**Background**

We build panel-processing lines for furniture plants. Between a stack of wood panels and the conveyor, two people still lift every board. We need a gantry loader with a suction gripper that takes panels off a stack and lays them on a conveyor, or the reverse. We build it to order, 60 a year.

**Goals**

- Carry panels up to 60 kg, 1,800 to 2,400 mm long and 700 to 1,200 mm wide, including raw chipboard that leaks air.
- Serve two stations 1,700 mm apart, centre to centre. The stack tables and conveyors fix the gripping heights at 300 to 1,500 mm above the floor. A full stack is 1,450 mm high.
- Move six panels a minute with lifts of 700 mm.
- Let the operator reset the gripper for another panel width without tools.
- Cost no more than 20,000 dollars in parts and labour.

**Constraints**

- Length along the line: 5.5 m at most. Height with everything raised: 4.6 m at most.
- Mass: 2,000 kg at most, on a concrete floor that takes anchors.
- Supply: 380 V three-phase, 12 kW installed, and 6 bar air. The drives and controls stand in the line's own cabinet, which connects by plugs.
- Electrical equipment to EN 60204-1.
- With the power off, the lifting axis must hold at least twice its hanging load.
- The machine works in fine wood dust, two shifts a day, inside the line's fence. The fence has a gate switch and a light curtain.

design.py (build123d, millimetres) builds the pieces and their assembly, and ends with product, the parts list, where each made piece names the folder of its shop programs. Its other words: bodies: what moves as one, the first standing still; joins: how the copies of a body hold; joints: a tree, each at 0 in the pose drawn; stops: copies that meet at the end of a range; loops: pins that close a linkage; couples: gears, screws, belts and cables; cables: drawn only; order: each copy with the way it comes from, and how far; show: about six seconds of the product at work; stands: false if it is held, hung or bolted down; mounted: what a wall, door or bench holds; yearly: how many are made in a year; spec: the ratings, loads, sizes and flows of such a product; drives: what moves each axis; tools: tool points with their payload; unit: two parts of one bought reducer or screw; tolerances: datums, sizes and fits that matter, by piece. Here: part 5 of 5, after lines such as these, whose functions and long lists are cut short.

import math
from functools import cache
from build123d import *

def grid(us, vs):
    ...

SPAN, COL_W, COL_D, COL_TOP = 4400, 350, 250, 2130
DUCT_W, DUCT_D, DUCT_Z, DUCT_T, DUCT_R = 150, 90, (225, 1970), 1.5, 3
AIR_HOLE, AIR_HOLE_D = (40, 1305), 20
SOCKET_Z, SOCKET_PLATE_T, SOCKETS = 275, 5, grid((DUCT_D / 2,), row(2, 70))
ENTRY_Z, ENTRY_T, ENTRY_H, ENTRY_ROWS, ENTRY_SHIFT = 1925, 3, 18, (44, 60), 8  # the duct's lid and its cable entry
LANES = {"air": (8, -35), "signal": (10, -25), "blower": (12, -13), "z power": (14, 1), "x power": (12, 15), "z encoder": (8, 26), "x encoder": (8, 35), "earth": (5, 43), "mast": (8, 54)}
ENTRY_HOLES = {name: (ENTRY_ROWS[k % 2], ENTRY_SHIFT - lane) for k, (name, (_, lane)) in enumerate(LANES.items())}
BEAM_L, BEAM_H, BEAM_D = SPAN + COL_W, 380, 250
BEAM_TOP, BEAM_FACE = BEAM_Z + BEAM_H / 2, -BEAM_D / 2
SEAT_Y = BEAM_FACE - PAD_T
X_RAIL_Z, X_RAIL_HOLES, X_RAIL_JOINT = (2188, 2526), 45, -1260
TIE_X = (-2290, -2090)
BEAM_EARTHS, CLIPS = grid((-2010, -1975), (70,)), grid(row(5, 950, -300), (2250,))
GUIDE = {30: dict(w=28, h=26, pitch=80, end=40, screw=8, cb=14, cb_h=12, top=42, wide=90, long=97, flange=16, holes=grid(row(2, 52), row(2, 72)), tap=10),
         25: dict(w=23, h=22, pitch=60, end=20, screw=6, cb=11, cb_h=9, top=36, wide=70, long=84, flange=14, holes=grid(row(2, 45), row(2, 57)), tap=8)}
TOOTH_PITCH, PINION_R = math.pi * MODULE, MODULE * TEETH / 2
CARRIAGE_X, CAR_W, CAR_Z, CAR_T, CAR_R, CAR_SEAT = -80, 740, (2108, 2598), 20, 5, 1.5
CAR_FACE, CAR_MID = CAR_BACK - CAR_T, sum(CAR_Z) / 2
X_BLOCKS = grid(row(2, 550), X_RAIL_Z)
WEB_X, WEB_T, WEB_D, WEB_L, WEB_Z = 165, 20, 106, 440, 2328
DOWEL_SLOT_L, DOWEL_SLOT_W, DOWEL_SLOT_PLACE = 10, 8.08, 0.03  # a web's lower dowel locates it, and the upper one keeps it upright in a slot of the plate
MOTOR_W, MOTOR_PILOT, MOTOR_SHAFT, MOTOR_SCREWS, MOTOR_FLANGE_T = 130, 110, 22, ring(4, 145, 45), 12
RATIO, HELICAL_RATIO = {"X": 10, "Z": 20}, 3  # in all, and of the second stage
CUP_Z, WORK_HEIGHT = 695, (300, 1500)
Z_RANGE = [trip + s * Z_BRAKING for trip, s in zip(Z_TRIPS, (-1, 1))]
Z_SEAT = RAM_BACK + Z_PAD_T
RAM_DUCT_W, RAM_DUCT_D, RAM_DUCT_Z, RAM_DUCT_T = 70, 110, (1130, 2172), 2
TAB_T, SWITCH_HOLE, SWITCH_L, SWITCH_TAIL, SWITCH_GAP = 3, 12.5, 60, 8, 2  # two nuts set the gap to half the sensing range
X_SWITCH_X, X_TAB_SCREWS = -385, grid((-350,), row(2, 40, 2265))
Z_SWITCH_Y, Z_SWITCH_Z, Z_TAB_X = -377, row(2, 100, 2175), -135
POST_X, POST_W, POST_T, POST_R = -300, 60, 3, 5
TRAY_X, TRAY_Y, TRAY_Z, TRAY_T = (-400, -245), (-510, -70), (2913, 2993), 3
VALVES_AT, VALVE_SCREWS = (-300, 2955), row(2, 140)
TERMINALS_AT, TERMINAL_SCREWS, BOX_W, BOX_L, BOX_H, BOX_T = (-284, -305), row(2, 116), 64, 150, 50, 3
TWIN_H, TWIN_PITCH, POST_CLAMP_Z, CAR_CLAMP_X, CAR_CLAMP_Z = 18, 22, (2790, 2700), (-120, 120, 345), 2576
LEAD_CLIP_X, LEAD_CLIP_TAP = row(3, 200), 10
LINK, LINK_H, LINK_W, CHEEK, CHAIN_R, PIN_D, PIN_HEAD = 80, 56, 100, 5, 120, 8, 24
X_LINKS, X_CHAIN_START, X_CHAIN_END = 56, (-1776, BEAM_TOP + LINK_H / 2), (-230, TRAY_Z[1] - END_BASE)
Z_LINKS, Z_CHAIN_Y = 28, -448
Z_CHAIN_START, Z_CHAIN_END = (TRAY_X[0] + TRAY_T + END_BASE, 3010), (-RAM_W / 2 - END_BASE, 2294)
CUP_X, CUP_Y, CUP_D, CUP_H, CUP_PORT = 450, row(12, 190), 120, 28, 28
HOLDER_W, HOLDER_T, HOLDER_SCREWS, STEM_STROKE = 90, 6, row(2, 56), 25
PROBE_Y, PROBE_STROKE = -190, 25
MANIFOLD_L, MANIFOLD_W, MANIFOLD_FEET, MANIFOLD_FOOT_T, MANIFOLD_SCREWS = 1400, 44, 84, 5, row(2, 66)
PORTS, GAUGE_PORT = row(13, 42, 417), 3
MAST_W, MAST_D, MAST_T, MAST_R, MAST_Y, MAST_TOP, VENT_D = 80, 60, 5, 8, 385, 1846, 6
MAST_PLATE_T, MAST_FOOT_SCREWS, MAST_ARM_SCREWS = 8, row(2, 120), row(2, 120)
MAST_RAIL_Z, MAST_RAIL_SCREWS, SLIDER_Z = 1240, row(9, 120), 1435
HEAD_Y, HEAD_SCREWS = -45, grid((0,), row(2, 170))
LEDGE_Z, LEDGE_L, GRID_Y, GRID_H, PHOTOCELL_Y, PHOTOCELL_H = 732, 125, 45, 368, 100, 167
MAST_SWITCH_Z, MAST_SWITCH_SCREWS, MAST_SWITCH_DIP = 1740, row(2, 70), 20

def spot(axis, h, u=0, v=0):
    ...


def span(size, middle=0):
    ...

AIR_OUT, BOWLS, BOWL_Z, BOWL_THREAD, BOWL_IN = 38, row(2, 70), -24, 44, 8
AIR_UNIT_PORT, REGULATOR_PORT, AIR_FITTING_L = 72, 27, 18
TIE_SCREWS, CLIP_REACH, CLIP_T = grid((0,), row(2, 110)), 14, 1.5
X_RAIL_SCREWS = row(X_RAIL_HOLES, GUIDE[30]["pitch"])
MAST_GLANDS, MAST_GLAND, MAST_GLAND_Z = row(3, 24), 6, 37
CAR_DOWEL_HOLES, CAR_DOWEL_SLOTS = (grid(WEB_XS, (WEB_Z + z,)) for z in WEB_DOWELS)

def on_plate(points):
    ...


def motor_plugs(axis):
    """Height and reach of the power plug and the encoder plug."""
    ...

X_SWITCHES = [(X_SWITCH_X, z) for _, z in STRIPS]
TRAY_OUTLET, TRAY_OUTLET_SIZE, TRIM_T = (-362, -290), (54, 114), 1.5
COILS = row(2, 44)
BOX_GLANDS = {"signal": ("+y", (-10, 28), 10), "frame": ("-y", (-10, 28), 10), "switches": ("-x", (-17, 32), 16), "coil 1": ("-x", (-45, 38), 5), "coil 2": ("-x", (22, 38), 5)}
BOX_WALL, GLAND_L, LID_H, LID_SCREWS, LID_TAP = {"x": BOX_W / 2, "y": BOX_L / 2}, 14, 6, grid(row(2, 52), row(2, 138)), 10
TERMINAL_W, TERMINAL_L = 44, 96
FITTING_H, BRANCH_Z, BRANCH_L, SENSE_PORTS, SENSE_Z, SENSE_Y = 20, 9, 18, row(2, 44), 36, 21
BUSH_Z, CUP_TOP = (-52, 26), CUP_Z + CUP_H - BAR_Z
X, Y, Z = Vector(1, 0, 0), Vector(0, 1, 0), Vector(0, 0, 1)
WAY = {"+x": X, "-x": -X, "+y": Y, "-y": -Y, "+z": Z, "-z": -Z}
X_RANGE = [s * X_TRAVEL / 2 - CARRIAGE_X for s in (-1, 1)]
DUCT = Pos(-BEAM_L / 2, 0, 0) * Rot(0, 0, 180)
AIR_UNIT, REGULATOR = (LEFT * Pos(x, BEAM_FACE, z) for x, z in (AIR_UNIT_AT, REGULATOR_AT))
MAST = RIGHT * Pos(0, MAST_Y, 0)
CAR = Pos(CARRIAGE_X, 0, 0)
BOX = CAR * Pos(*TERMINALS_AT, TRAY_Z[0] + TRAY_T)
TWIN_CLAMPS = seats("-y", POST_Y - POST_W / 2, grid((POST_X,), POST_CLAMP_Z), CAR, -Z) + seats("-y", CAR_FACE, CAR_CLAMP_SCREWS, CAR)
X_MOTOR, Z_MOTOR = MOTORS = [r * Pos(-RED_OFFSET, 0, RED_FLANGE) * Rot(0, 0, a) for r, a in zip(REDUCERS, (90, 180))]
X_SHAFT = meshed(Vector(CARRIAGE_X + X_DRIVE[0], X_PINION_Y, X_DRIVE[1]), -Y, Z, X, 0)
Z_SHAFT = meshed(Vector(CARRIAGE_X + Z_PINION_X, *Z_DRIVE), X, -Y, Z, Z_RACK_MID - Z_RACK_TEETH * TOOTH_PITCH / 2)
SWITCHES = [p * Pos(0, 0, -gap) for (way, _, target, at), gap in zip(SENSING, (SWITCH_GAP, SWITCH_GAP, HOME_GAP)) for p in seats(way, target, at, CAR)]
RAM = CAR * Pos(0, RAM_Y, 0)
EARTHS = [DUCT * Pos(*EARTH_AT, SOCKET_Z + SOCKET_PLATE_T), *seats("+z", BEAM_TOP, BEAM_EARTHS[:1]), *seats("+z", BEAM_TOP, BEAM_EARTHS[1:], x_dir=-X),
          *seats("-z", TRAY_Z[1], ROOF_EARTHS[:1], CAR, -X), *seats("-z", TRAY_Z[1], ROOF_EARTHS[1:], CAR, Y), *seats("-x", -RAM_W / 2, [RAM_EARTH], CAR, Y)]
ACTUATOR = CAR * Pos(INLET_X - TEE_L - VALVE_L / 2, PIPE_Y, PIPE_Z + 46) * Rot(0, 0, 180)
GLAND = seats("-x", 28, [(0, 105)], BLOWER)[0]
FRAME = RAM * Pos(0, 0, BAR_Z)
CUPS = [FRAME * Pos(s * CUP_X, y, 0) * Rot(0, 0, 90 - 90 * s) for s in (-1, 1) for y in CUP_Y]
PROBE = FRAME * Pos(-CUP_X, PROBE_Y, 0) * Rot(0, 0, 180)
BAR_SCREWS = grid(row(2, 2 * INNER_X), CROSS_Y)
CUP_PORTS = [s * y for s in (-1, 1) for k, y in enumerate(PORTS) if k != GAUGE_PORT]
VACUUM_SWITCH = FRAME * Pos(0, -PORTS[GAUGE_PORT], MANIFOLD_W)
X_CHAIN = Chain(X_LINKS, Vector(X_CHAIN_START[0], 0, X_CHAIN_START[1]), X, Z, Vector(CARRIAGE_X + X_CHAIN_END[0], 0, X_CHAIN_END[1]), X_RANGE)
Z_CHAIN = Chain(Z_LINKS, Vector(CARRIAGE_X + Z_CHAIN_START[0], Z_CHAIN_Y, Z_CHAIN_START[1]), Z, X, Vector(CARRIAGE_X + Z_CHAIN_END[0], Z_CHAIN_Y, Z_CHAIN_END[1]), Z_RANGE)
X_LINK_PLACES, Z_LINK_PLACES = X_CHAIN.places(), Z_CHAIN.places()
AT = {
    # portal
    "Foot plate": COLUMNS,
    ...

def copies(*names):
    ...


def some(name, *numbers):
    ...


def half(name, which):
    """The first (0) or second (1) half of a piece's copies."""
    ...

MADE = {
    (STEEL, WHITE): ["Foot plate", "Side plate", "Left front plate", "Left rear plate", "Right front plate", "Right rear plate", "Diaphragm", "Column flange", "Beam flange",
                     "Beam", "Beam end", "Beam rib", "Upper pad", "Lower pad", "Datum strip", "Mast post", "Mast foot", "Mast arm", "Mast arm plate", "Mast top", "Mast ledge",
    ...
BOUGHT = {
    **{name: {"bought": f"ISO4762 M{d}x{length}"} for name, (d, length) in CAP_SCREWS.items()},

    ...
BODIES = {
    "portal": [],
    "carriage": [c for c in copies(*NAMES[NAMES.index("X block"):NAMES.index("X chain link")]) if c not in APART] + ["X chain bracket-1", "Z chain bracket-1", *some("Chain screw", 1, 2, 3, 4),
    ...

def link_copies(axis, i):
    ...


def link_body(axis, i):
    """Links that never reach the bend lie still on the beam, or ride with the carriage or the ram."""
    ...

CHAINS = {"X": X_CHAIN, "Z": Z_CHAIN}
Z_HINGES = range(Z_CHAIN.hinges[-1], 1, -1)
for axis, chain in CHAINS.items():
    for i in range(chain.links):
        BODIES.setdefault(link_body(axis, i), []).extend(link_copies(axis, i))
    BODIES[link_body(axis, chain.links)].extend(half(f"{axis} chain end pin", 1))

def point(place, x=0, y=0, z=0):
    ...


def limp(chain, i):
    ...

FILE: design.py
JOINTS = [
    {"name": "x", "type": "slide", "on": "portal", "moves": "carriage", "at": point(CAR, 0, SEAT_Y, WEB_Z), "axis": list(X), "range": X_RANGE},
    {"name": "z", "type": "slide", "on": "carriage", "moves": "ram", "at": point(CAR, 0, Z_SEAT, WEB_Z), "axis": list(Z), "range": Z_RANGE},
    {"name": "x pinion", "type": "hinge", "on": "carriage", "moves": "x pinion", "at": point(X_SHAFT), "axis": list(-Y)},
    {"name": "z pinion", "type": "hinge", "on": "carriage", "moves": "z pinion", "at": point(Z_SHAFT), "axis": list(X)},
    {"name": "x layshaft", "type": "hinge", "on": "carriage", "moves": "x layshaft", "at": point(AT["X reducer layshaft"][0]), "axis": list(-Y)},
    {"name": "z layshaft", "type": "hinge", "on": "carriage", "moves": "z layshaft", "at": point(AT["Z reducer layshaft"][0]), "axis": list(X)},
    {"name": "x rotor", "type": "hinge", "on": "carriage", "moves": "x rotor", "at": point(X_MOTOR), "axis": list(Z)},
    {"name": "z rotor", "type": "hinge", "on": "carriage", "moves": "z rotor", "at": point(Z_MOTOR), "axis": list(Z)},
    # A stem's spring and weight keep it down, and the panel pushes it up; its turning in the bush, which only its tube limits, is left out
    *[{"name": f"cup {k + 1}", "type": "slide", "on": "ram", "moves": f"cup {k + 1}", "at": point(cup), "axis": list(Z), "range": [0, STEM_STROKE], "holds_by": "load"}
      for k, cup in enumerate(CUPS)],
    {"name": "probe", "type": "slide", "on": "ram", "moves": "probe", "at": point(PROBE), "axis": list(Z), "range": [0, PROBE_STROKE], "holds_by": "load"},
    # A link bends one way only, so the X chain's lower run rolls out on the beam and never dips below it.
    # Every link of a chain hinges; those that never reach the bend are held straight
    *[{"name": link_body("X", i), "type": "hinge", "on": link_body("X", i - 1), "moves": link_body("X", i), "at": point(X_LINK_PLACES[i]), "axis": list(-Y),
       **limp(X_CHAIN, i)} for i in X_CHAIN.hinges],
    *[{"name": link_body("Z", i - 1), "type": "hinge", "on": link_body("Z", i), "moves": link_body("Z", i - 1), "at": point(Z_LINK_PLACES[i]), "axis": list(-Y),
       **limp(Z_CHAIN, i)} for i in Z_HINGES],
]

# ---- joins

def joined(how, base, *others):
    return [[base, other, how] for other in others]


def column_welds(k, front, rear):
    foot, top, sides = f"Foot plate-{k + 1}", f"Column flange-{k + 1}", half("Side plate", k)
    return [j for base in (foot, top) for j in joined("weld", base, front, rear, *sides)] + [j for side in sides for j in joined("weld", side, front, rear, *half("Diaphragm", k))]


def pressed(hosts, name):
    """The piece's copies, shared out evenly among the hosts."""
    share = len(AT[name]) // len(hosts)
    return [[hosts[k // share], copy, "press"] for k, copy in enumerate(copies(name))]


# Welds are MAG. Screws on the carriage and the ram that have no lock nut take a medium threadlocker, and pipe threads a sealant that also holds their angle;
# neither is listed as a join
JOINS = [
    *column_welds(0, "Left front plate-1", "Left rear plate-1"), *column_welds(1, "Right front plate-1", "Right rear plate-1"),
    *joined("weld", "Beam-1", *copies("Beam rib", "Beam end", "Beam flange", "Upper pad", "Lower pad")), *joined("weld", "Upper pad-1", "Datum strip-1"),
    *[j for k in (1, 2) for j in joined("weld", f"Stop base-{k}", f"Stop face-{k}", *half("Stop rib", k - 1)) + joined("weld", f"Stop face-{k}", *half("Stop rib", k - 1))],
    *joined("weld", "Duct-1", "Socket plate-1", "Entry plate-1"),
    *joined("weld", "Mast post-1", *copies("Mast foot", "Mast arm", "Mast top", "Mast ledge")), *joined("weld", "Mast arm-1", "Mast arm plate-1"),
    *joined("weld", "Shelf back-1", *copies("Shelf top", "Shelf rib")), *joined("weld", "Shelf top-1", *copies("Shelf rib")),
    *joined("weld", "Post-1", "Post foot-1", "Tray-1"), *joined("weld", "Tray-1", "Tray end-1", "Tray roof-1"),
    *joined("weld", "Ram channel-1", *copies("Ram back", "Ram cap", "Ram foot", "Ram duct", "Z rack pad", "Z flag", "Blower plate", "Blower rib")),
    *joined("weld", "Ram back-1", *copies("Z rail pad", "Ram foot", "Ram cap")), *joined("weld", "Blower plate-1", "Blower rib-1"),
    *pressed(copies("Column flange"), "Flange dowel"), *pressed(copies("Web"), "Web dowel"), *pressed(copies("Web"), "Guide dowel"),
    *pressed(["X rack-1"], "X rack dowel"), *pressed(["Z rack-1"], "Z rack dowel"), *pressed(["Adapter plate-1"], "Adapter dowel"),
    *[[f"X rail-{k % 2 + 1}", cap, "press"] for k, cap in enumerate(copies("Rail cap"))],
    *pressed(copies("Cam strip"), "Strip cap"), *pressed(copies("Long bar", "Inner bar"), "Bar cap"), *pressed(copies("Cross bar"), "Cross cap"),
    *pressed(copies("Blower bar"), "Blower bar cap"), *pressed(["X shaft-1"], "Bearing inner ring"), *pressed(["Z shaft-1"], "Z bearing inner ring"),
    *joined("snap", "Z bearing housing-1", "Circlip-1"), *joined("clamp", "Hose-1", *copies("Hose clamp")),
]

# ---- order of assembly

def put(what, way=None, travel=60):
    names = [c for name in ([what] if isinstance(what, str) else what) for c in (copies(name) if name in AT else [name])]
    return {"put": names, **({"from": list(WAY[way]), "travel": travel} if way else {})}


def group(name, steps, way=None, travel=60):
    return [{"group": name, "steps": steps}, put("@" + name, way, travel)]


def column_steps(k, front, rear):
    sides = half("Side plate", k)
    return [put(f"Foot plate-{k + 1}"), put(sides, "+z"), put(half("Diaphragm", k), "+y", 400), put(rear, "+y"), put(front, "-y"), put(f"Column flange-{k + 1}", "+z"), put(half("Flange dowel", k), "+z")]


def chain_steps(axis, first, last):
    chain = CHAINS[axis]
    links = [link_copies(axis, i) for i in range(chain.links)] + [half(f"{axis} chain end pin", 1)]
    return [*first, *last, *[{"put": names, "in_place": "threaded"} for names in links]]


def earth_steps(way, *numbers):
    return [put(some(name, *numbers), way, 20) for name in ("Earth lug", "Earth washer", "Earth screw")]


def switch_steps(tab, numbers, front, back, way):
    rear_nuts = [k + len(SWITCHES) for k in numbers]
    return group(tab.lower(), [put(tab), put(some("Proximity switch", *numbers), back, 70), put(some("Switch nut", *numbers), front), put(some("Switch nut", *rear_nuts), back)], way, 80)


def reducer_unit(axis):
    return [f"{axis} reducer{part}" for part in ("", " seal", " cap", " wheel", " layshaft", " pinion")]


def key_step(k, shaft):
    return {"put": [f"Key-{k}"], "from": point(Location((0, 0, 0), shaft.orientation), 1), "travel": 20}


def rail_steps():
    """The beam's flanges bar the rails' ends, so each rail goes on with its blocks, which are pushed aside for the screws under them."""
    under = [any(abs(x - CARRIAGE_X - u) < GUIDE[30]["long"] for u, _ in X_BLOCKS) for x, _ in grid(X_RAIL_SCREWS, X_RAIL_Z)]
    pick = lambda name, hidden: put([copy for copy, covered in zip(copies(name), under) if covered == hidden], "-y")
    return [*[step for k in (1, 2) for step in group(f"x rail {k}", [put(f"X rail-{k}"), put(some("X block", k, k + 2), "+x", 2300)], "-y")],
            *[step for name in ("X rail screw", "Rail cap") for step in (pick(name, False), {**pick(name, True), "aside": {block: [200, 0, 0] for block in copies("X block")}})]]


def motor_nut_steps():
    """Each nut comes down past a corner of its motor and goes in under the flange."""
    outward = [point(Location((0, 0, 0), motor.orientation), u / 2, v / 2) for motor in MOTORS for u, v in MOTOR_SCREWS]
    return [{"put": [nut], "path": [[0, 0, -20], out, [0, 0, 400]]} for nut, out in zip(copies("Motor nut"), outward)]


# The ram stands on a prop until its brake has been tested; the prop is left out
ORDER = [
    *group("left column", column_steps(0, "Left front plate", "Left rear plate")),
    *group("right column", column_steps(1, "Right front plate", "Right rear plate"), "+z"),
    *group("beam", [put("Beam"), put("Beam rib-1", "-x", 400), put("Beam rib-2", "+x", 400), put("Beam end-1", "-x"), put("Beam end-2", "+x"),
                    put(["Upper pad", "Lower pad"], "-y"), put("Datum strip", "-y"), put("Beam flange", "-z")], "+z", 100),
    put("Flange bolt", "-z"),
    *rail_steps(), put("X rack", "-y"), put("X rack screw", "-y"), put("X rack dowel", "-y"),
    put("Cam strip", "-y"), put("Strip screw", "-y"), put("Cam nut", "-x", 900), put(some("Strip cap", 1, 3), "+x", 20), put(some("Strip cap", 2, 4), "-x", 20),
    put("Cam", "-y"), put("Cam screw", "-y"),
    *group("carriage", [put("Carriage plate"), *group("left web", [put("Web-1"), put(half("Web dowel", 0), "+y"), put(half("Guide dowel", 0), "-y")], "-y"),
                        *group("right web", [put("Web-2"), put(half("Web dowel", 1), "+y"), put(half("Guide dowel", 1), "-y")], "-y"), put("Web screw", "+y")], "-y", 200),
    put("X block screw", "-y"),
    *[step for k in (1, 2) for step in group(f"stop {k}", [put(f"Stop base-{k}"), put(f"Stop face-{k}", "-y"), put(half("Stop rib", k - 1), "-y", 100)], "-y")],
    put("Stop washer", "-y", 20), put("Stop screw", "-y"), put("X absorber-1", "+x", 130), put("X absorber-2", "-x", 130),     put("Absorber nut-1", "+x", 100), put("Absorber nut-2", "-x", 120), put("Absorber nut-3", "-x", 100), put("Absorber nut-4", "+x", 120),
    *switch_steps("X switch tab", (1, 2), "+y", "-y", "-y"), put(some("Tab screw", 1, 2), "-y"),
    put("Lead clip", "-z"), put("Lead clip screw", "-z"), put(some("Twin clamp", 3, 4, 5), "-y", 30), put(some("Twin clamp screw", 3, 4, 5), "-y"),
    *switch_steps("Home tab", (5,), "-x", "+x", "+x"), put(some("Tab screw", 5, 6), "+x"),
    *group("ram", [
        put("Ram channel"), put("Ram back", "+y"), put("Ram foot", "-z"), put("Ram cap", "+z"), put("Z rail pad", "+y"), put("Z rack pad", "+x"),
        put("Z flag", "-x"), put("Ram duct", "-x"), put("Blower plate", "-y"), put("Blower rib", "-y", 250),
        put("Z rail", "+y"), put("Z rail screw", "+y"), put("Z rack", "+x"), put("Z rack screw", "+x"), put("Z rack dowel", "+x"), put("Z block", "+z", 1000),
        put("Guide plate", "+y"), put("Z block screw", "+y"), put("Striker", "+y", 80), put(half("Striker screw", 0), "-z", 30), put(half("Striker screw", 1), "+z", 30),
        put("Z stop", "+y"), put("Z stop screw", "+y", 110), put("Z buffer-1", "+z"), put("Z buffer-2", "-z")], "-y", 300),
    put("Guide screw", "-y"),
    *switch_steps("Z switch tab", (3, 4), "+x", "-x", "-x"), put(some("Tab screw", 3, 4), "-y"),
    put("Jack block", "-y"), put("Jack block screw", "-y"),
    *group("x drive", [
        put("X shaft"), put(["Bearing inner ring", "Bearing outer ring"], "+y", 100), put("Bearing housing", "-y", 320), key_step(2, X_SHAFT),
        put(reducer_unit("X"), "-y", 160), put("Reducer screw", "+y"), put("End washer-2", "-y"), put("End screw-2", "-y"),
        key_step(1, X_SHAFT), put("Drive plate", "+y", 100), put("Housing screw", "+y"), put("Pinion-1", "+y", 100), put("End washer-1", "+y"), put("End screw-1", "+y")], "-y", 450),
    put("Drive washer", "-y", 20), put("Drive screw", "-y"),
    *group("jack", [put("Jack screw"), put("Jack nut", "+z")], "-z"),
    *group("shelf", [put("Shelf back"), put("Shelf top", "-y"), put("Shelf rib", "-z", 120)], "+x", 220), put("Shelf screw", "-y"),
    *group("z drive", [
        put("Z shaft"), put(["Z bearing inner ring", "Z bearing outer ring"], "-x", 100), key_step(3, Z_SHAFT),
        put("Z bearing housing", "+x", 200), put("Circlip", "-x", 100), put("Z drive plate", "-x", 120), key_step(4, Z_SHAFT),
        put(reducer_unit("Z"), "+x", 160), put("Z housing screw", "-x", 120), put("End washer-4", "+x"), put("End screw-4", "+x"),
        put("Pinion-2", "-x", 100), put("End washer-3", "-x"), put("End screw-3", "-x")], "+x", 300),
    put("Draw bar", "+z", 30), put("Draw bar screw", "-z"), put("Draw screw", "-y"),
    put("Z plate washer", "+x", 20), put("Z plate screw", "+x"), put("Reducer foot washer", "-z", 20), put("Reducer foot screw", "-z"),
    {"put": ["Pinion guard-1"], "path": [[33, 0, 0], [0, -260, 0]]}, put("Guard screw", "-y", 30),
    put(["X motor", "X rotor"], "+z", 100), put(["Z motor", "Z rotor"], "+z", 100), put("Motor screw", "+z"), *motor_nut_steps(),
    *group("tray", [
        put("Post"), put("Post foot", "-z"), put("Tray", "+z"), put("Tray end", "-y"), put("Tray roof", "+z"),
        put("Z chain bracket-1", "+z", 100), put(some("Chain screw", 3, 4), "+x"), put("X chain bracket", "-z"), put(some("Chain screw", 1, 2), "-z"),
        put(some("Chain nut", 1, 2), "+z", 20), put(some("Chain nut", 3, 4), "-x", 20), *earth_steps("-z", 4, 5), put("Tray grommet", "+z", 20),
        put("Terminal box", "+z", 100), put("Terminal strip", "+z", 100), put("Terminal screw", "+z"), put("Terminal nut", "-z", 20), put("Terminal lid", "+z"), put("Lid screw", "+z"),
        put(some("Twin clamp", 1, 2), "-y", 30), put(some("Twin clamp screw", 1, 2), "-y"),
        put(["Valve island", "Valve coil"], "-x"), put("Island screw", "-x"), put("Island nut", "+x", 20)], "+z"),
    put("Post screw", "+z"),
    *chain_steps("X", [put("Chain foot", "+z"), put("Chain foot screw", "+z")], []),
    *chain_steps("Z", [], [put("Z chain bracket-2", "-y", 150), put(some("Chain screw", 5, 6), "-x"), put(some("Chain nut", 5, 6), "+x", 20), *earth_steps("-x", 6)]),
    *[step for k in (0, 1) for step in group(f"blower bar {k + 1}", [
        put(f"Blower bar-{k + 1}"), put(some("Blower bar nut", *[2 * k + i for i in (1, 2, 5, 6)]), "-y", 360), put(f"Blower bar cap-{k + 1}", "-y", 20)], "+z")],
    put("Blower bar screw", "-z"), put(["Blower", "Fan grille", "Blower gland"], "-y", 400), put("Blower screw", "+z", 30),
    put("Muffler", "+x"), put("Tee", "-x"), put(["Relief valve", "Relief cap"], "-z"), put(["Vacuum valve", "Valve actuator"], "-x"), put("Elbow-1", "-x"),
    put(["Filter can", "Filter element", "Filter lid", "Filter clip"], "+z"), put("Hose tail-1", "-y"),
    *group("adapter", [put("Adapter plate"), put(half("Adapter dowel", 0), "+z"), put(half("Adapter dowel", 1), "-z")], "-z"), put("Ram foot screw", "-z"),
    *group("suction frame", [
        put("Cross bar"), put("Cross nut", "+x", 1000), put(some("Cross cap", 1, 3, 5), "-x", 20), put(some("Cross cap", 2, 4, 6), "+x", 20),
        put(["Long bar", "Inner bar", "Manifold"], "+z"), put(["Holder nut", "Adapter nut", "Inner nut"], "+y", 2250),
        put(copies("Bar washer")[:len(BAR_SCREWS)], "-z", 20), put("Bar screw", "-z"), put(copies("Bar washer")[len(BAR_SCREWS):], "+z", 20), put(["Clamp lever", "Manifold screw"], "+z", 90),
        put(some("Bar cap", 1, 3, 5, 7), "-y", 20), put(some("Bar cap", 2, 4, 6, 8), "+y", 20),
        put("Cup holder", "-z"), put("Holder screw", "-z"), put(["Stem bush", "Stem", "Panel probe", "Probe plunger"], "-z", 90), put("Stem nut", "+z", 70), put(["Cup plate", "Cup lip"], "-z"),
        put(["Push fitting", "Branch fitting", "Vacuum switch", "Blow-off valve"], "+z"), put("Manifold plug", "+y"), put("Manifold bush", "-y"), put("Elbow-2", "-y"), put("Hose tail-2", "+z")], "-z", 150),
    put("Adapter screw", "+z"),
    # The hose is pushed onto its tails with the clamps already on it
    {"put": ["Hose-1"], "in_place": "threaded"}, {"put": copies("Hose clamp"), "along": "Hose-1"},
    *group("mast", [
        put("Mast post"), put("Mast foot", "-z"), put("Mast arm", "-y"), put("Mast arm plate", "-y"), put("Mast top", "+z"), put("Mast ledge", "+y"),
        *group("mast rail", [put("Mast rail"), put("Stack sensor", "+z", 300)], "-y"), put("Mast rail screw", "-y"), put("Slider screw", "-y"),
        put(["Mast box", "Light grid", "Photocell"], "+z"), put("Mast box screw", "+z"), put("Ledge screw", "-z"), put("Mast switch", "+y"), put("Mast switch screw", "+y")], "+y", 150),
    put("Mast foot screw", "+z"), put("Mast arm screw", "+y"),
    *group("duct", [put("Duct"), put(["Socket plate", "Entry plate"], "-x", 100), put(["Power socket", "Control socket"], "-z"), put("Socket screw", "-z"),
                    *earth_steps("+z", 1), put("Grommet", "-y", 20), put("Cable entry", "+z"), put("Entry screw", "+z")], "-x"),
    *earth_steps("+z", 2, 3), put("Cable clip", "+y"), put("Clip screw", "+y"),
    put("Duct screw", "-x"), put("Cable saddle", "+z"), put("Saddle screw", "+z"), put("Duct cover", "-x"), put(half("Cover screw", 0), "+y"), put(half("Cover screw", 1), "-y"),
    put("Air unit", "-y"), put("Air bowl", "-z"), put("Regulator", "-y"), put("Air screw", "-y"), put("Gauge", "-y"),
    put(half("Air fitting", 0), "-x"), put(half("Air fitting", 1), "+x"),
]

# ---- cables and tubes
# The cabinet stands apart and holds isolator, fuses, drives with braking resistors, PLC, safety relay and stop button; its two cables plug into the sockets at the duct's foot.
#   380 V 3~, fused at 25 A         X drive, 4 A (12 A peak), 10 A breaker, 4 x 1.5 mm2      -> X motor, by the power socket
#                                   Z drive, 7 A (21 A peak), 16 A breaker, 4 x 2.5 mm2      -> Z motor, by the power socket
#                                   blower contactor, motor breaker at 5 A, 4 x 1.5 mm2      -> blower, by the power socket
#                                   protective earth, 6 mm2, and a core of each motor cable  -> studs on the duct, the beam, the tray and the ram; the columns by their bare flanges
#   24 V, fused at 5 A              brake output of the Z drive, 1 A                         -> two more cores of the Z motor's cable, by the power socket
#                                   PLC inputs                                               <- five proximity switches, both channels of the vacuum switch and the panel probe, by the terminal box; mast sensors
#                                   safety relay, two channels                               <- stop button, and the gate switch and light curtain of the line's fence, by the cabinet's own terminals
#                                   PLC outputs, 0.13 A each                                 -> two valve coils, by the terminal box
#   5 V, 0.3 A from each drive      encoder inputs                                           <- X and Z encoder cables; all signals by the control socket
#   6 bar air                       air unit, regulator, valve island                        -> vacuum valve and blow-off valve; each 5/2 valve has one outlet plugged
# Stop button, gate and light curtain open the safety relay: X brakes to rest in 0.3 s and Z in 0.12 s, then both lose their torque, and the Z brake closes; the blower runs on.
# A limit switch brakes its axis alike. With 0.02 s of delay X then runs on 238 of the 266 or more to its absorber, and Z 56 of its 60.
# The drive latches a limit until the absolute encoder reads a place inside it, and lets the axis jog only inward; X works over the 2240 between its cams.
# The ram lifts only when the probe is pressed and both sensed cups hold their vacuum, and stops when one loses it.
# Without power the Z brake closes and the X drive shorts its motor. Then, and when the blower's breaker trips, the vacuum valve shuts; the vacuum still fades, so the machine works inside the fence.

def on(body, frame, *stations):
    """Stations as (x, y, z, way) in the frame; way is a named direction or a vector."""
    return [[body, point(frame, *s[:3]), list(WAY[s[3]] if isinstance(s[3], str) else Vector(s[3]).normalized())] for s in stations]


def in_chain(axis, lane, inward=13):
    """Through a chain, inward from its pins' line and lane across from its middle toward +y."""
    chain, stations = CHAINS[axis], []
    for i, place in enumerate(AT[f"{axis} chain link"]):
        if i in (0, chain.links - 1) or link_body(axis, i - 1) != link_body(axis, i + 1):
            x, y, z = point(place, LINK / 2, 0, inward)
            stations.append([link_body(axis, i), [x, round(y + lane, 3), z], point(Location((0, 0, 0), place.orientation), 1)])
    return stations


def cable(d, stations, finish="black rubber"):
    return {"d": d, "finish": finish, "through": stations}


WORLD, TUBE, EARTH_WIRE = Pos(), "white plastic", "#8fb52a plastic"
DUCT_X, TRAY_RUN = -BEAM_L / 2 - 60, TRAY_Z[0] + 31


def in_entry(name):
    """Up through the lid of the duct."""
    return on("portal", DUCT, *[(*ENTRY_HOLES[name], z, "+z") for z in (ENTRY_Z - 20, ENTRY_Z + 40)])


def onto_beam(name):
    """Out of the duct, in an arch that stands clear of the beam's edge, and through both saddles."""
    d, lane = LANES[name]
    lying = BEAM_TOP + d / 2 + 0.5
    return in_entry(name) + on("portal", WORLD, (DUCT_X, lane, COL_TOP - 20, "+z"), (DUCT_X, lane, BEAM_TOP - 60, "+z"), (-BEAM_L / 2 + 5, lane, lying + 18, "+x"),
                               (TIE_X[0] - 10, lane, lying, "+x"), (TIE_X[1] + 10, lane, lying, "+x"))


def to_tray(name, start=None):
    """From the duct over the beam's end and through the X chain into the tray's rear mouth."""
    lane = LANES[name][1]
    socket = SOCKETS[0 if name in ("blower", "z power", "x power") else 1][1]
    start = start or on("portal", WORLD, (DUCT_X, -socket + lane / 4, SOCKET_Z + 18, "+z"), (DUCT_X, lane, 700, "+z"))
    return (start + onto_beam(name) + on("portal", WORLD, (X_CHAIN_START[0] - 110, lane, X_CHAIN_START[1] + 13, "+x"))
            + in_chain("X", lane) + on("carriage", CAR, (X_CHAIN_END[0] - 50, lane, TRAY_RUN, "-x"), (tray_lane(name), -90, TRAY_RUN, "-y")))


def tray_lane(name):
    return -345 - LANES[name][1]


def to_ram(lane, start):
    """From the tray through the Z chain and down the ram's duct."""
    y, up, down = Z_CHAIN_Y + lane, Z_CHAIN_START[0] + 13, Z_CHAIN_END[0] - 13
    return (start + on("carriage", CAR, (up, y, Z_CHAIN_START[1] - 10, "+z")) + in_chain("Z", lane)
            + on("ram", CAR, (down, y, Z_CHAIN_END[1] - 60, "-z"), (down, y, RAM_DUCT_Z[0] + 10, "-z")))


def plug(axis, k):
    z, reach = motor_plugs(axis)[k]
    return [["carriage", point(MOTORS["XZ".index(axis)], 0, reach - 8, z + 13), list(-Z)]]


def lug_end(body, k, way):
    """The barrel of an earth lug, which a wire enters (way 1) or leaves (way -1)."""
    return [[body, point(EARTHS[k - 1], -22, 0, 3), point(Location((0, 0, 0), EARTHS[k - 1].orientation), way)]]


def switch_end(k):
    return [["carriage", point(SWITCHES[k], 0, 0, -SWITCH_L - SWITCH_TAIL), point(Location((0, 0, 0), SWITCHES[k].orientation), 0, 0, 1)]]


def behind_ram(side, y):
    """Down through the tray's outlet at y, and through one side of the clamps on the post and the carriage plate, which keep it 59 behind the Z stop."""
    off = side * TWIN_PITCH / 2
    held = [on("carriage", Pos(), *[(*point(clamp, x, off, TWIN_H / 2), point(Location((0, 0, 0), clamp.orientation), 1)) for x in (-10, 10)]) for clamp in TWIN_CLAMPS]
    return (on("carriage", CAR, (TRAY_OUTLET[0], y, TRAY_Z[0] - 5, "-z")) + held[0] + held[1]
            + on("carriage", CAR, (POST_X + 30 + off * 0.7, -246, CAR_Z[1] + 8 + off * 0.7, (1, 0, -1))) + held[2] + held[3] + held[4])


def gland(name, way):
    """Through a gland of the terminal box to the strip (way 1), or from it (way -1)."""
    (sign, axis), at, _ = BOX_GLANDS[name]
    out = 1 if sign == "+" else -1
    depths = (BOX_WALL[axis] + GLAND_L, {"x": TERMINAL_W, "y": TERMINAL_L}[axis] / 2)
    return on("carriage", BOX, *[(*spot(axis, out * h, *at), tuple(WAY[sign + axis] * -way)) for h in depths[::way]])


def cup_tube(k):
    side, count = (-1, 1)[k // len(CUP_Y)], len(CUP_Y) // 2
    y, rank = CUP_Y[k % len(CUP_Y)], k % len(CUP_Y) - count
    port = math.copysign([p for p in CUP_PORTS if p > 0][2 * (rank if rank >= 0 else -rank - 1) + (side > 0)], y)
    return cable(8, on("ram", FRAME, (0, port, MANIFOLD_W + 8, "+z"), (side * 70, port + (y - port) * 0.15, 104, (side, (y - port) / 330, 0)), (side * 290, y, 50, (side * 0.6, 0, -1)))
                 + on("ram", FRAME, (side * 335, y, -40, (side * 0.25, 0, -1))) + on(f"cup {k + 1}", FRAME, (side * (CUP_X - CUP_PORT - 10), y, CUP_TOP + 17, (side, 0, 0))), TUBE)


LEAD_Y, LEAD_Z = CAR_FACE + CAR_T / 2 - CLIP_REACH, CAR_Z[0] - CLIP_T - 4
SPLIT = (-385, -255, 2345)
BOX_Z, CLIP_Y = MAST_TOP + MAST_PLATE_T + MAST_GLAND_Z, BEAM_D / 2 + CLIP_T + 4
CABLES = [
    cable(12, to_tray("x power") + on("carriage", CAR, (-360, -200, 2960, (0, -1, 0.4)), (-430, -330, 3060, (-1, -0.6, 0)), (-505, -430, 2930, "-z")) + plug("X", 0)),
    cable(8, to_tray("x encoder") + on("carriage", CAR, (-378, -230, 2965, (0, -1, 0.3)), (-400, -380, 3025, (-1, -0.8, 0)), (-450, -445, 2930, "-z")) + plug("X", 1)),

    cable(14, to_tray("z power") + on("carriage", CAR, (-350, -205, TRAY_RUN + 12, "-y")) + behind_ram(-1, -258)
          + on("carriage", CAR, (440, -255, 2660, (0.2, -0.4, 1)), (440, -385, 2850, (0, -1, 0))) + plug("Z", 0)),
    cable(8, to_tray("z encoder") + on("carriage", CAR, (-366, -235, TRAY_RUN + 16, "-y")) + behind_ram(1, -280)
          + on("carriage", CAR, (405, -255, 2680, (0.1, -0.4, 1)), (394, -400, 2900, (0, -1, 0))) + plug("Z", 1)),
    cable(12, to_ram(-13, to_tray("blower") + on("carriage", CAR, (-323, -225, TRAY_Z[0] + 10, "-y"), (-323, -385, TRAY_Z[0] + 10, "-y")))
          + on("ram", CAR, (-125, -545, 1035, (0.3, -1, 0)), (-75, -600, 1130, "+z"), (-65, -580, 1330, "+z"), (-70, -595, 1530, (0, -0.3, 1)), (-60, -700, 1590, (0.6, -1, -0.3)))
          + [["ram", point(GLAND, 0, 0, 20), list(X)]]),
    cable(10, to_tray("signal") + gland("signal", 1)),
    cable(8, to_tray("air", on("portal", DUCT, (AIR_HOLE[0], DUCT_W / 2 - 10, AIR_HOLE[1], "+y")) + on("portal", WORLD, (DUCT_X, -35, 1360, "+z")))
          + on("carriage", CAR, (-320, -175, 2975, (-0.2, -0.6, 1)), (-380, -165, 3030, "-x"), (-425, -165, 2985, (0, -0.2, -1)), (TRAY_X[0] - 12, VALVES_AT[0] + 98, VALVES_AT[1], "-y"))),
    cable(8, on("portal", REGULATOR, (-REGULATOR_PORT - 6, -AIR_OUT, 0, "-x"), (-REGULATOR_PORT - AIR_FITTING_L - 2, -AIR_OUT, 0, "-x")) + on("portal", WORLD, (-2405, -150, 1160, (-0.2, 0, 1)), (-2415, -110, 1290, (0, 1, 0.7)))
          + on("portal", DUCT, (AIR_HOLE[0], DUCT_W / 2, AIR_HOLE[1], "+y"), (AIR_HOLE[0], DUCT_W / 2 - 10, AIR_HOLE[1], "+y")), TUBE),
    cable(8, on("portal", AIR_UNIT, (AIR_UNIT_PORT + 6, -AIR_OUT, 0, "+x"), (AIR_UNIT_PORT + AIR_FITTING_L + 2, -AIR_OUT, 0, "+x"), (130, -20, -70, "-z"), (40, -20, -262, (-1, 0, -0.15)))
          + on("portal", REGULATOR, (REGULATOR_PORT + AIR_FITTING_L + 2, -AIR_OUT, 0, "-x"), (REGULATOR_PORT + 6, -AIR_OUT, 0, "-x")), TUBE),
    # protective earth: from the power socket to the duct and the beam, on to the carriage, on to the ram
    cable(5, on("portal", DUCT, (SOCKETS[0][0] - 14, SOCKETS[0][1] + 12, SOCKET_Z + 18, "+z"), (SOCKETS[0][0] - 14, SOCKETS[0][1] + 12, SOCKET_Z + 40, "+z"), (22, -7, SOCKET_Z + 58, (1, -1.8, 0)), (13, 9, SOCKET_Z + 40, "-z")) + lug_end("portal", 1, 1), EARTH_WIRE),
    cable(5, on("portal", WORLD, (DUCT_X + 22, -SOCKETS[0][1] + 10, SOCKET_Z + 18, "+z"), (DUCT_X, LANES["earth"][1], 700, "+z")) + onto_beam("earth") + lug_end("portal", 2, 1), EARTH_WIRE),
    cable(5, lug_end("portal", 3, -1) + on("portal", WORLD, (X_CHAIN_START[0] - 110, 33, X_CHAIN_START[1] + 2, "+x")) + in_chain("X", 33, 2)
          + on("carriage", CAR, (X_CHAIN_END[0] - 50, 33, X_CHAIN_END[1] - 2, "-x")) + lug_end("carriage", 4, 1), EARTH_WIRE),
    cable(5, lug_end("carriage", 5, -1) + on("carriage", CAR, (-388, -110, 2975, (0, -1, -0.4)), (-380, -200, 2932, "-y"), (-380, -395, 2932, "-y"), (Z_CHAIN_START[0] + 2, Z_CHAIN_Y + 20, Z_CHAIN_START[1] - 10, "+z"))
          + in_chain("Z", 20, 2) + on("ram", CAR, (Z_CHAIN_END[0] - 2, Z_CHAIN_Y + 20, Z_CHAIN_END[1] - 30, "-z"), (-104, -472, 2212, (0.3, -0.2, -1))) + lug_end("ram", 6, 1), EARTH_WIRE),
    # the carriage's switches, in one conduit
    cable(16, gland("switches", -1) + on("carriage", CAR, (-376, -322, TRAY_Z[0] - 12, (-0.1, 0, -1)), (-405, -270, 2740, "-z"), (-405, -255, 2480, "-z"), (*SPLIT, (0.3, 0, -1)))),
    *[cable(5, on("carriage", CAR, (*SPLIT, (0.3, 0, -1)), (X_SWITCH_X, -270, z + 22, "-z")) + switch_end(k)) for k, (_, z) in enumerate(X_SWITCHES)],
    *[cable(5, on("carriage", CAR, (*SPLIT, (0.3, 0, -1)), (-330, -320, z - 12, (1, -0.7, -0.3))) + switch_end(k)) for k, z in enumerate(Z_SWITCH_Z, 2)],
    cable(8, on("carriage", CAR, (*SPLIT, (0.3, 0, -1)), (-345, -240, 2170, (0.3, 0.1, -1)), (LEAD_CLIP_X[0] - 10, LEAD_Y, LEAD_Z, "+x"), (LEAD_CLIP_X[-1] + 10, LEAD_Y, LEAD_Z, "+x"),
                (265, -320, 2090, "-y")) + switch_end(4)),
    *[cable(5, gland(f"coil {k + 1}", -1) + on("carriage", CAR, (-352, TERMINALS_AT[1] + BOX_GLANDS[f"coil {k + 1}"][1][0], 2990, "+z"), (-410, VALVES_AT[0] + y, 3045, "-x"),
                                               (TRAY_X[0] - 68, VALVES_AT[0] + y, VALVES_AT[1] + 42, "-z"))) for k, y in enumerate(COILS)],
    # to the suction frame
    cable(10, to_ram(10, gland("frame", -1) + on("carriage", CAR, (-325, -432, 2948, (-1, -0.4, 0.3))))
          + on("ram", FRAME, (-134, -20, 150, (0, -0.3, -1)), (-90, -150, 125, (0.5, -1, 0)), (-32, -PORTS[GAUGE_PORT], MANIFOLD_W + 50, (1, -0.6, 0)))),
    cable(5, on("ram", FRAME, (-32, -PORTS[GAUGE_PORT], MANIFOLD_W + 60, "-x"), (-250, PROBE_Y, 70, (-1, 0, -0.5)), (-360, PROBE_Y, -26, (-1, 0, -0.3)), (-CUP_X + 15, PROBE_Y, -26, "-x"))),
    *[cable(8, to_ram(lane, on("carriage", CAR, (TRAY_X[0] - 40, VALVES_AT[0] + y, VALVES_AT[1] - 40, "-z"), (-400, VALVES_AT[0] + y, 2870, "+x"),
                               (-350, VALVES_AT[0] + y / 2 - 10, TRAY_Z[0] - 5, (0, -0.3, 1)), (-356, -385, TRAY_RUN - 10, "-y"))) + end, TUBE)
      for lane, y, end in ((-32, COILS[0], on("ram", CAR, (-190, -520, 1085, (-1, -0.6, 0)), (-270, -555, 1250, "+z"), (-275, -562, 1385, (0, -0.3, 1))) + [["ram", point(ACTUATOR, 0, -48, 44), list(-Y)]]),
                           (30, COILS[1], on("ram", FRAME, (-134, 50, 170, (0, 0.3, -1)), (-90, 190, 135, (0.5, 1, 0)), (-18, PORTS[GAUGE_PORT], MANIFOLD_W + 50, (1, 0.5, 0)))))],
    *[cup_tube(k) for k in range(len(CUPS))],
    *[cable(4, on("ram", VACUUM_SWITCH, (x, SENSE_Y - 8, SENSE_Z, "+y"), (x, SENSE_Y + 4, SENSE_Z, "+y"))
            + on("ram", FRAME, (2 * x, y - 20, MANIFOLD_W + BRANCH_Z + 8, "+y"), *[(math.copysign(r, x), y, MANIFOLD_W + BRANCH_Z, (-x, 0, 0)) for r in (BRANCH_L + 2, BRANCH_L - 8)]), TUBE)
      for x, y in zip(SENSE_PORTS, CUP_PORTS)],
    # the mast's sensors, by its junction box and along the back of the beam
    cable(8, on("portal", MAST, (0, MAST_D / 2 + 17, MAST_SWITCH_Z - 27, "-z"), (0, 85, 1650, "+y"), (0, 115, 1760, "+z"), (0, HEAD_Y + 73 + MAST_GLAND, BOX_Z, "-y"))),
    *[cable(5, on("portal", MAST, (0, MAST_D / 2 + y, LEDGE_Z + MAST_PLATE_T + high, "+z"), (x, MAST_D / 2 + y, 1180, "+z"), (x, 72, 1400, "+z"), (x, 72, 1840, "+z"), (x, HEAD_Y + 73 + MAST_GLAND, BOX_Z, "-y")))
      for x, y, high in ((MAST_GLANDS[0], GRID_Y, GRID_H), (MAST_GLANDS[2], PHOTOCELL_Y, PHOTOCELL_H))],
    cable(5, on("portal", MAST, (22, -MAST_D / 2 - 41, SLIDER_Z + 15, "+x"), (65, -60, 1650, "+z"), (75, -45, 1860, "+z"), (45 + MAST_GLAND, HEAD_Y, BOX_Z, "-x"))),
    cable(8, on("portal", MAST, (0, HEAD_Y - 73 - MAST_GLAND, BOX_Z, "-y")) + on("portal", WORLD, (2150, 195, 2100, (-0.3, 0, 1)), (1950, CLIP_Y, CLIPS[0][1], "-x"), (-2370, CLIP_Y, CLIPS[0][1], "-x"),
                                                                           (DUCT_X, LANES["mast"][1], 2180, "-z"), (DUCT_X, LANES["mast"][1], COL_TOP - 20, "-z"))
          + on("portal", DUCT, *[(*ENTRY_HOLES["mast"], z, "-z") for z in (ENTRY_Z + 40, ENTRY_Z - 20)])
          + on("portal", WORLD, (DUCT_X, LANES["mast"][1], 700, "-z"), (DUCT_X, -SOCKETS[1][1] + 14, SOCKET_Z + 18, "-z"))),
]


def pose(x, z):
    along, up = ([round(a - b, 4) for a, b in zip(chain.angles(moved), chain.bends)] for chain, moved in ((X_CHAIN, x), (Z_CHAIN, z)))
    return {"x": x, "z": z, **{link_body("X", i): along[i] for i in X_CHAIN.hinges}, **{link_body("Z", i - 1): up[i] for i in Z_HINGES}}


def traverse(start, end, seconds):
    count = math.ceil(max(abs(b - a) for a, b in zip(start, end)) / (LINK / 4))
    clock = [math.acos(1 - 2 * k / count) / math.pi * seconds for k in range(count + 1)]
    return [{"move": pose(*[a + (b - a) * k / count for a, b in zip(start, end)]), "seconds": round(clock[k] - clock[k - 1], 3), "steady": True} for k in range(1, count + 1)]


ROUTE = [((0, 0), 0), ((-800, 160), 0.9), ((-800, -320), 1.1), ((-800, 320), 1.45), ((960, 320), 2.0), ((960, 80), 0.55), ((960, 240), 0.4), ((0, 0), 1.1)]
SHOW = [step for (a, _), (b, seconds) in zip(ROUTE, ROUTE[1:]) for step in traverse(a, b, seconds)]

GEAR_EFFICIENCY = 0.92


def thrust(axis, newton_metres):
    return round(newton_metres * RATIO[axis] * GEAR_EFFICIENCY / PINION_R * 1000)


product = {
    "name": "Gantry loader with suction frame",
    "yearly": 60,
    "pieces": {**{name: {"folder": name.lower().replace(" ", "_"), "material": material, "finish": finish} for (material, finish), names in MADE.items() for name in names}, **BOUGHT},
    "bodies": BODIES,
    "joins": JOINS,
    "joints": JOINTS,
    "loops": [{"between": [link_body("X", X_LINKS), "carriage"], "at": point(X_LINK_PLACES[-1]), "axis": list(Y)},
              {"between": [link_body("Z", 1), "carriage"], "at": point(Z_LINK_PLACES[1]), "axis": list(Y)}],
    "stops": [{"joint": "x", "at": X_RANGE[0], "between": ["Carriage plate-1", "X absorber-1"]}, {"joint": "x", "at": X_RANGE[1], "between": ["Carriage plate-1", "X absorber-2"]},
              {"joint": "z", "at": Z_RANGE[0], "between": ["Z buffer-2", "Striker-2"]}, {"joint": "z", "at": Z_RANGE[1], "between": ["Z buffer-1", "Striker-1"]}],
    "couples": [
        {"follows": "x pinion", "drive": "x", "ratio": math.degrees(1 / PINION_R), "between": ["Pinion-1", "X rack-1"]},
        {"follows": "z pinion", "drive": "z", "ratio": -math.degrees(1 / PINION_R), "between": ["Pinion-2", "Z rack-1"]},
        *[{"follows": f"{a.lower()} layshaft", "drive": f"{a.lower()} pinion", "ratio": -HELICAL_RATIO, "between": [f"{a} reducer layshaft-1", f"{a} reducer wheel-1"], "unit": True} for a in "XZ"],
        *[{"follows": f"{a.lower()} rotor", "drive": f"{a.lower()} layshaft", "ratio": RATIO[a] / HELICAL_RATIO, "between": [f"{a} reducer pinion-1", f"{a} reducer layshaft-1"], "unit": True} for a in "XZ"]],
    # Ram and rated panel weigh 2570 N; the Z brake holds 8000 N.
    "drives": [{"joint": "x", "by": ["X motor-1", "X rotor-1"], "rated": thrust("X", 4.8), "peak": thrust("X", 14.3), "speed": 1400, "brake": False},
               {"joint": "z", "by": ["Z motor-1", "Z rotor-1"], "rated": thrust("Z", 9.5), "peak": thrust("Z", 28.6), "speed": 700, "brake": True}],
    "tools": [{"on": "Adapter plate-1", "at": point(RAM, 0, 0, CUP_Z), "payload_kg": 60}],
    "tolerances": {"Carriage plate": {"features": [{"at": [x + side, CAR_T / 2, z], "place": DOWEL_SLOT_PLACE}
                                                   for x, z in on_plate(CAR_DOWEL_SLOTS) for side in span(DOWEL_SLOT_W)]}},
    "cables": CABLES,
    "order": ORDER,
    "show": SHOW,
    "stands": False,
    "mounted": copies("Foot plate"),
    # The watts are the installed power; the three motors take 6700. The flow's 0.2 bar are below the atmosphere
    "spec": {"grams": 1800000, "volts": 380, "watts": 12000,
             "flows": [{"of": "air", "bar": 0.2, "in": point(AT["Manifold"][0], 0, CUP_PORTS[0], 0), "out": point(AT["Muffler"][0], 0, 0, 10), "bore": 20}]},
}
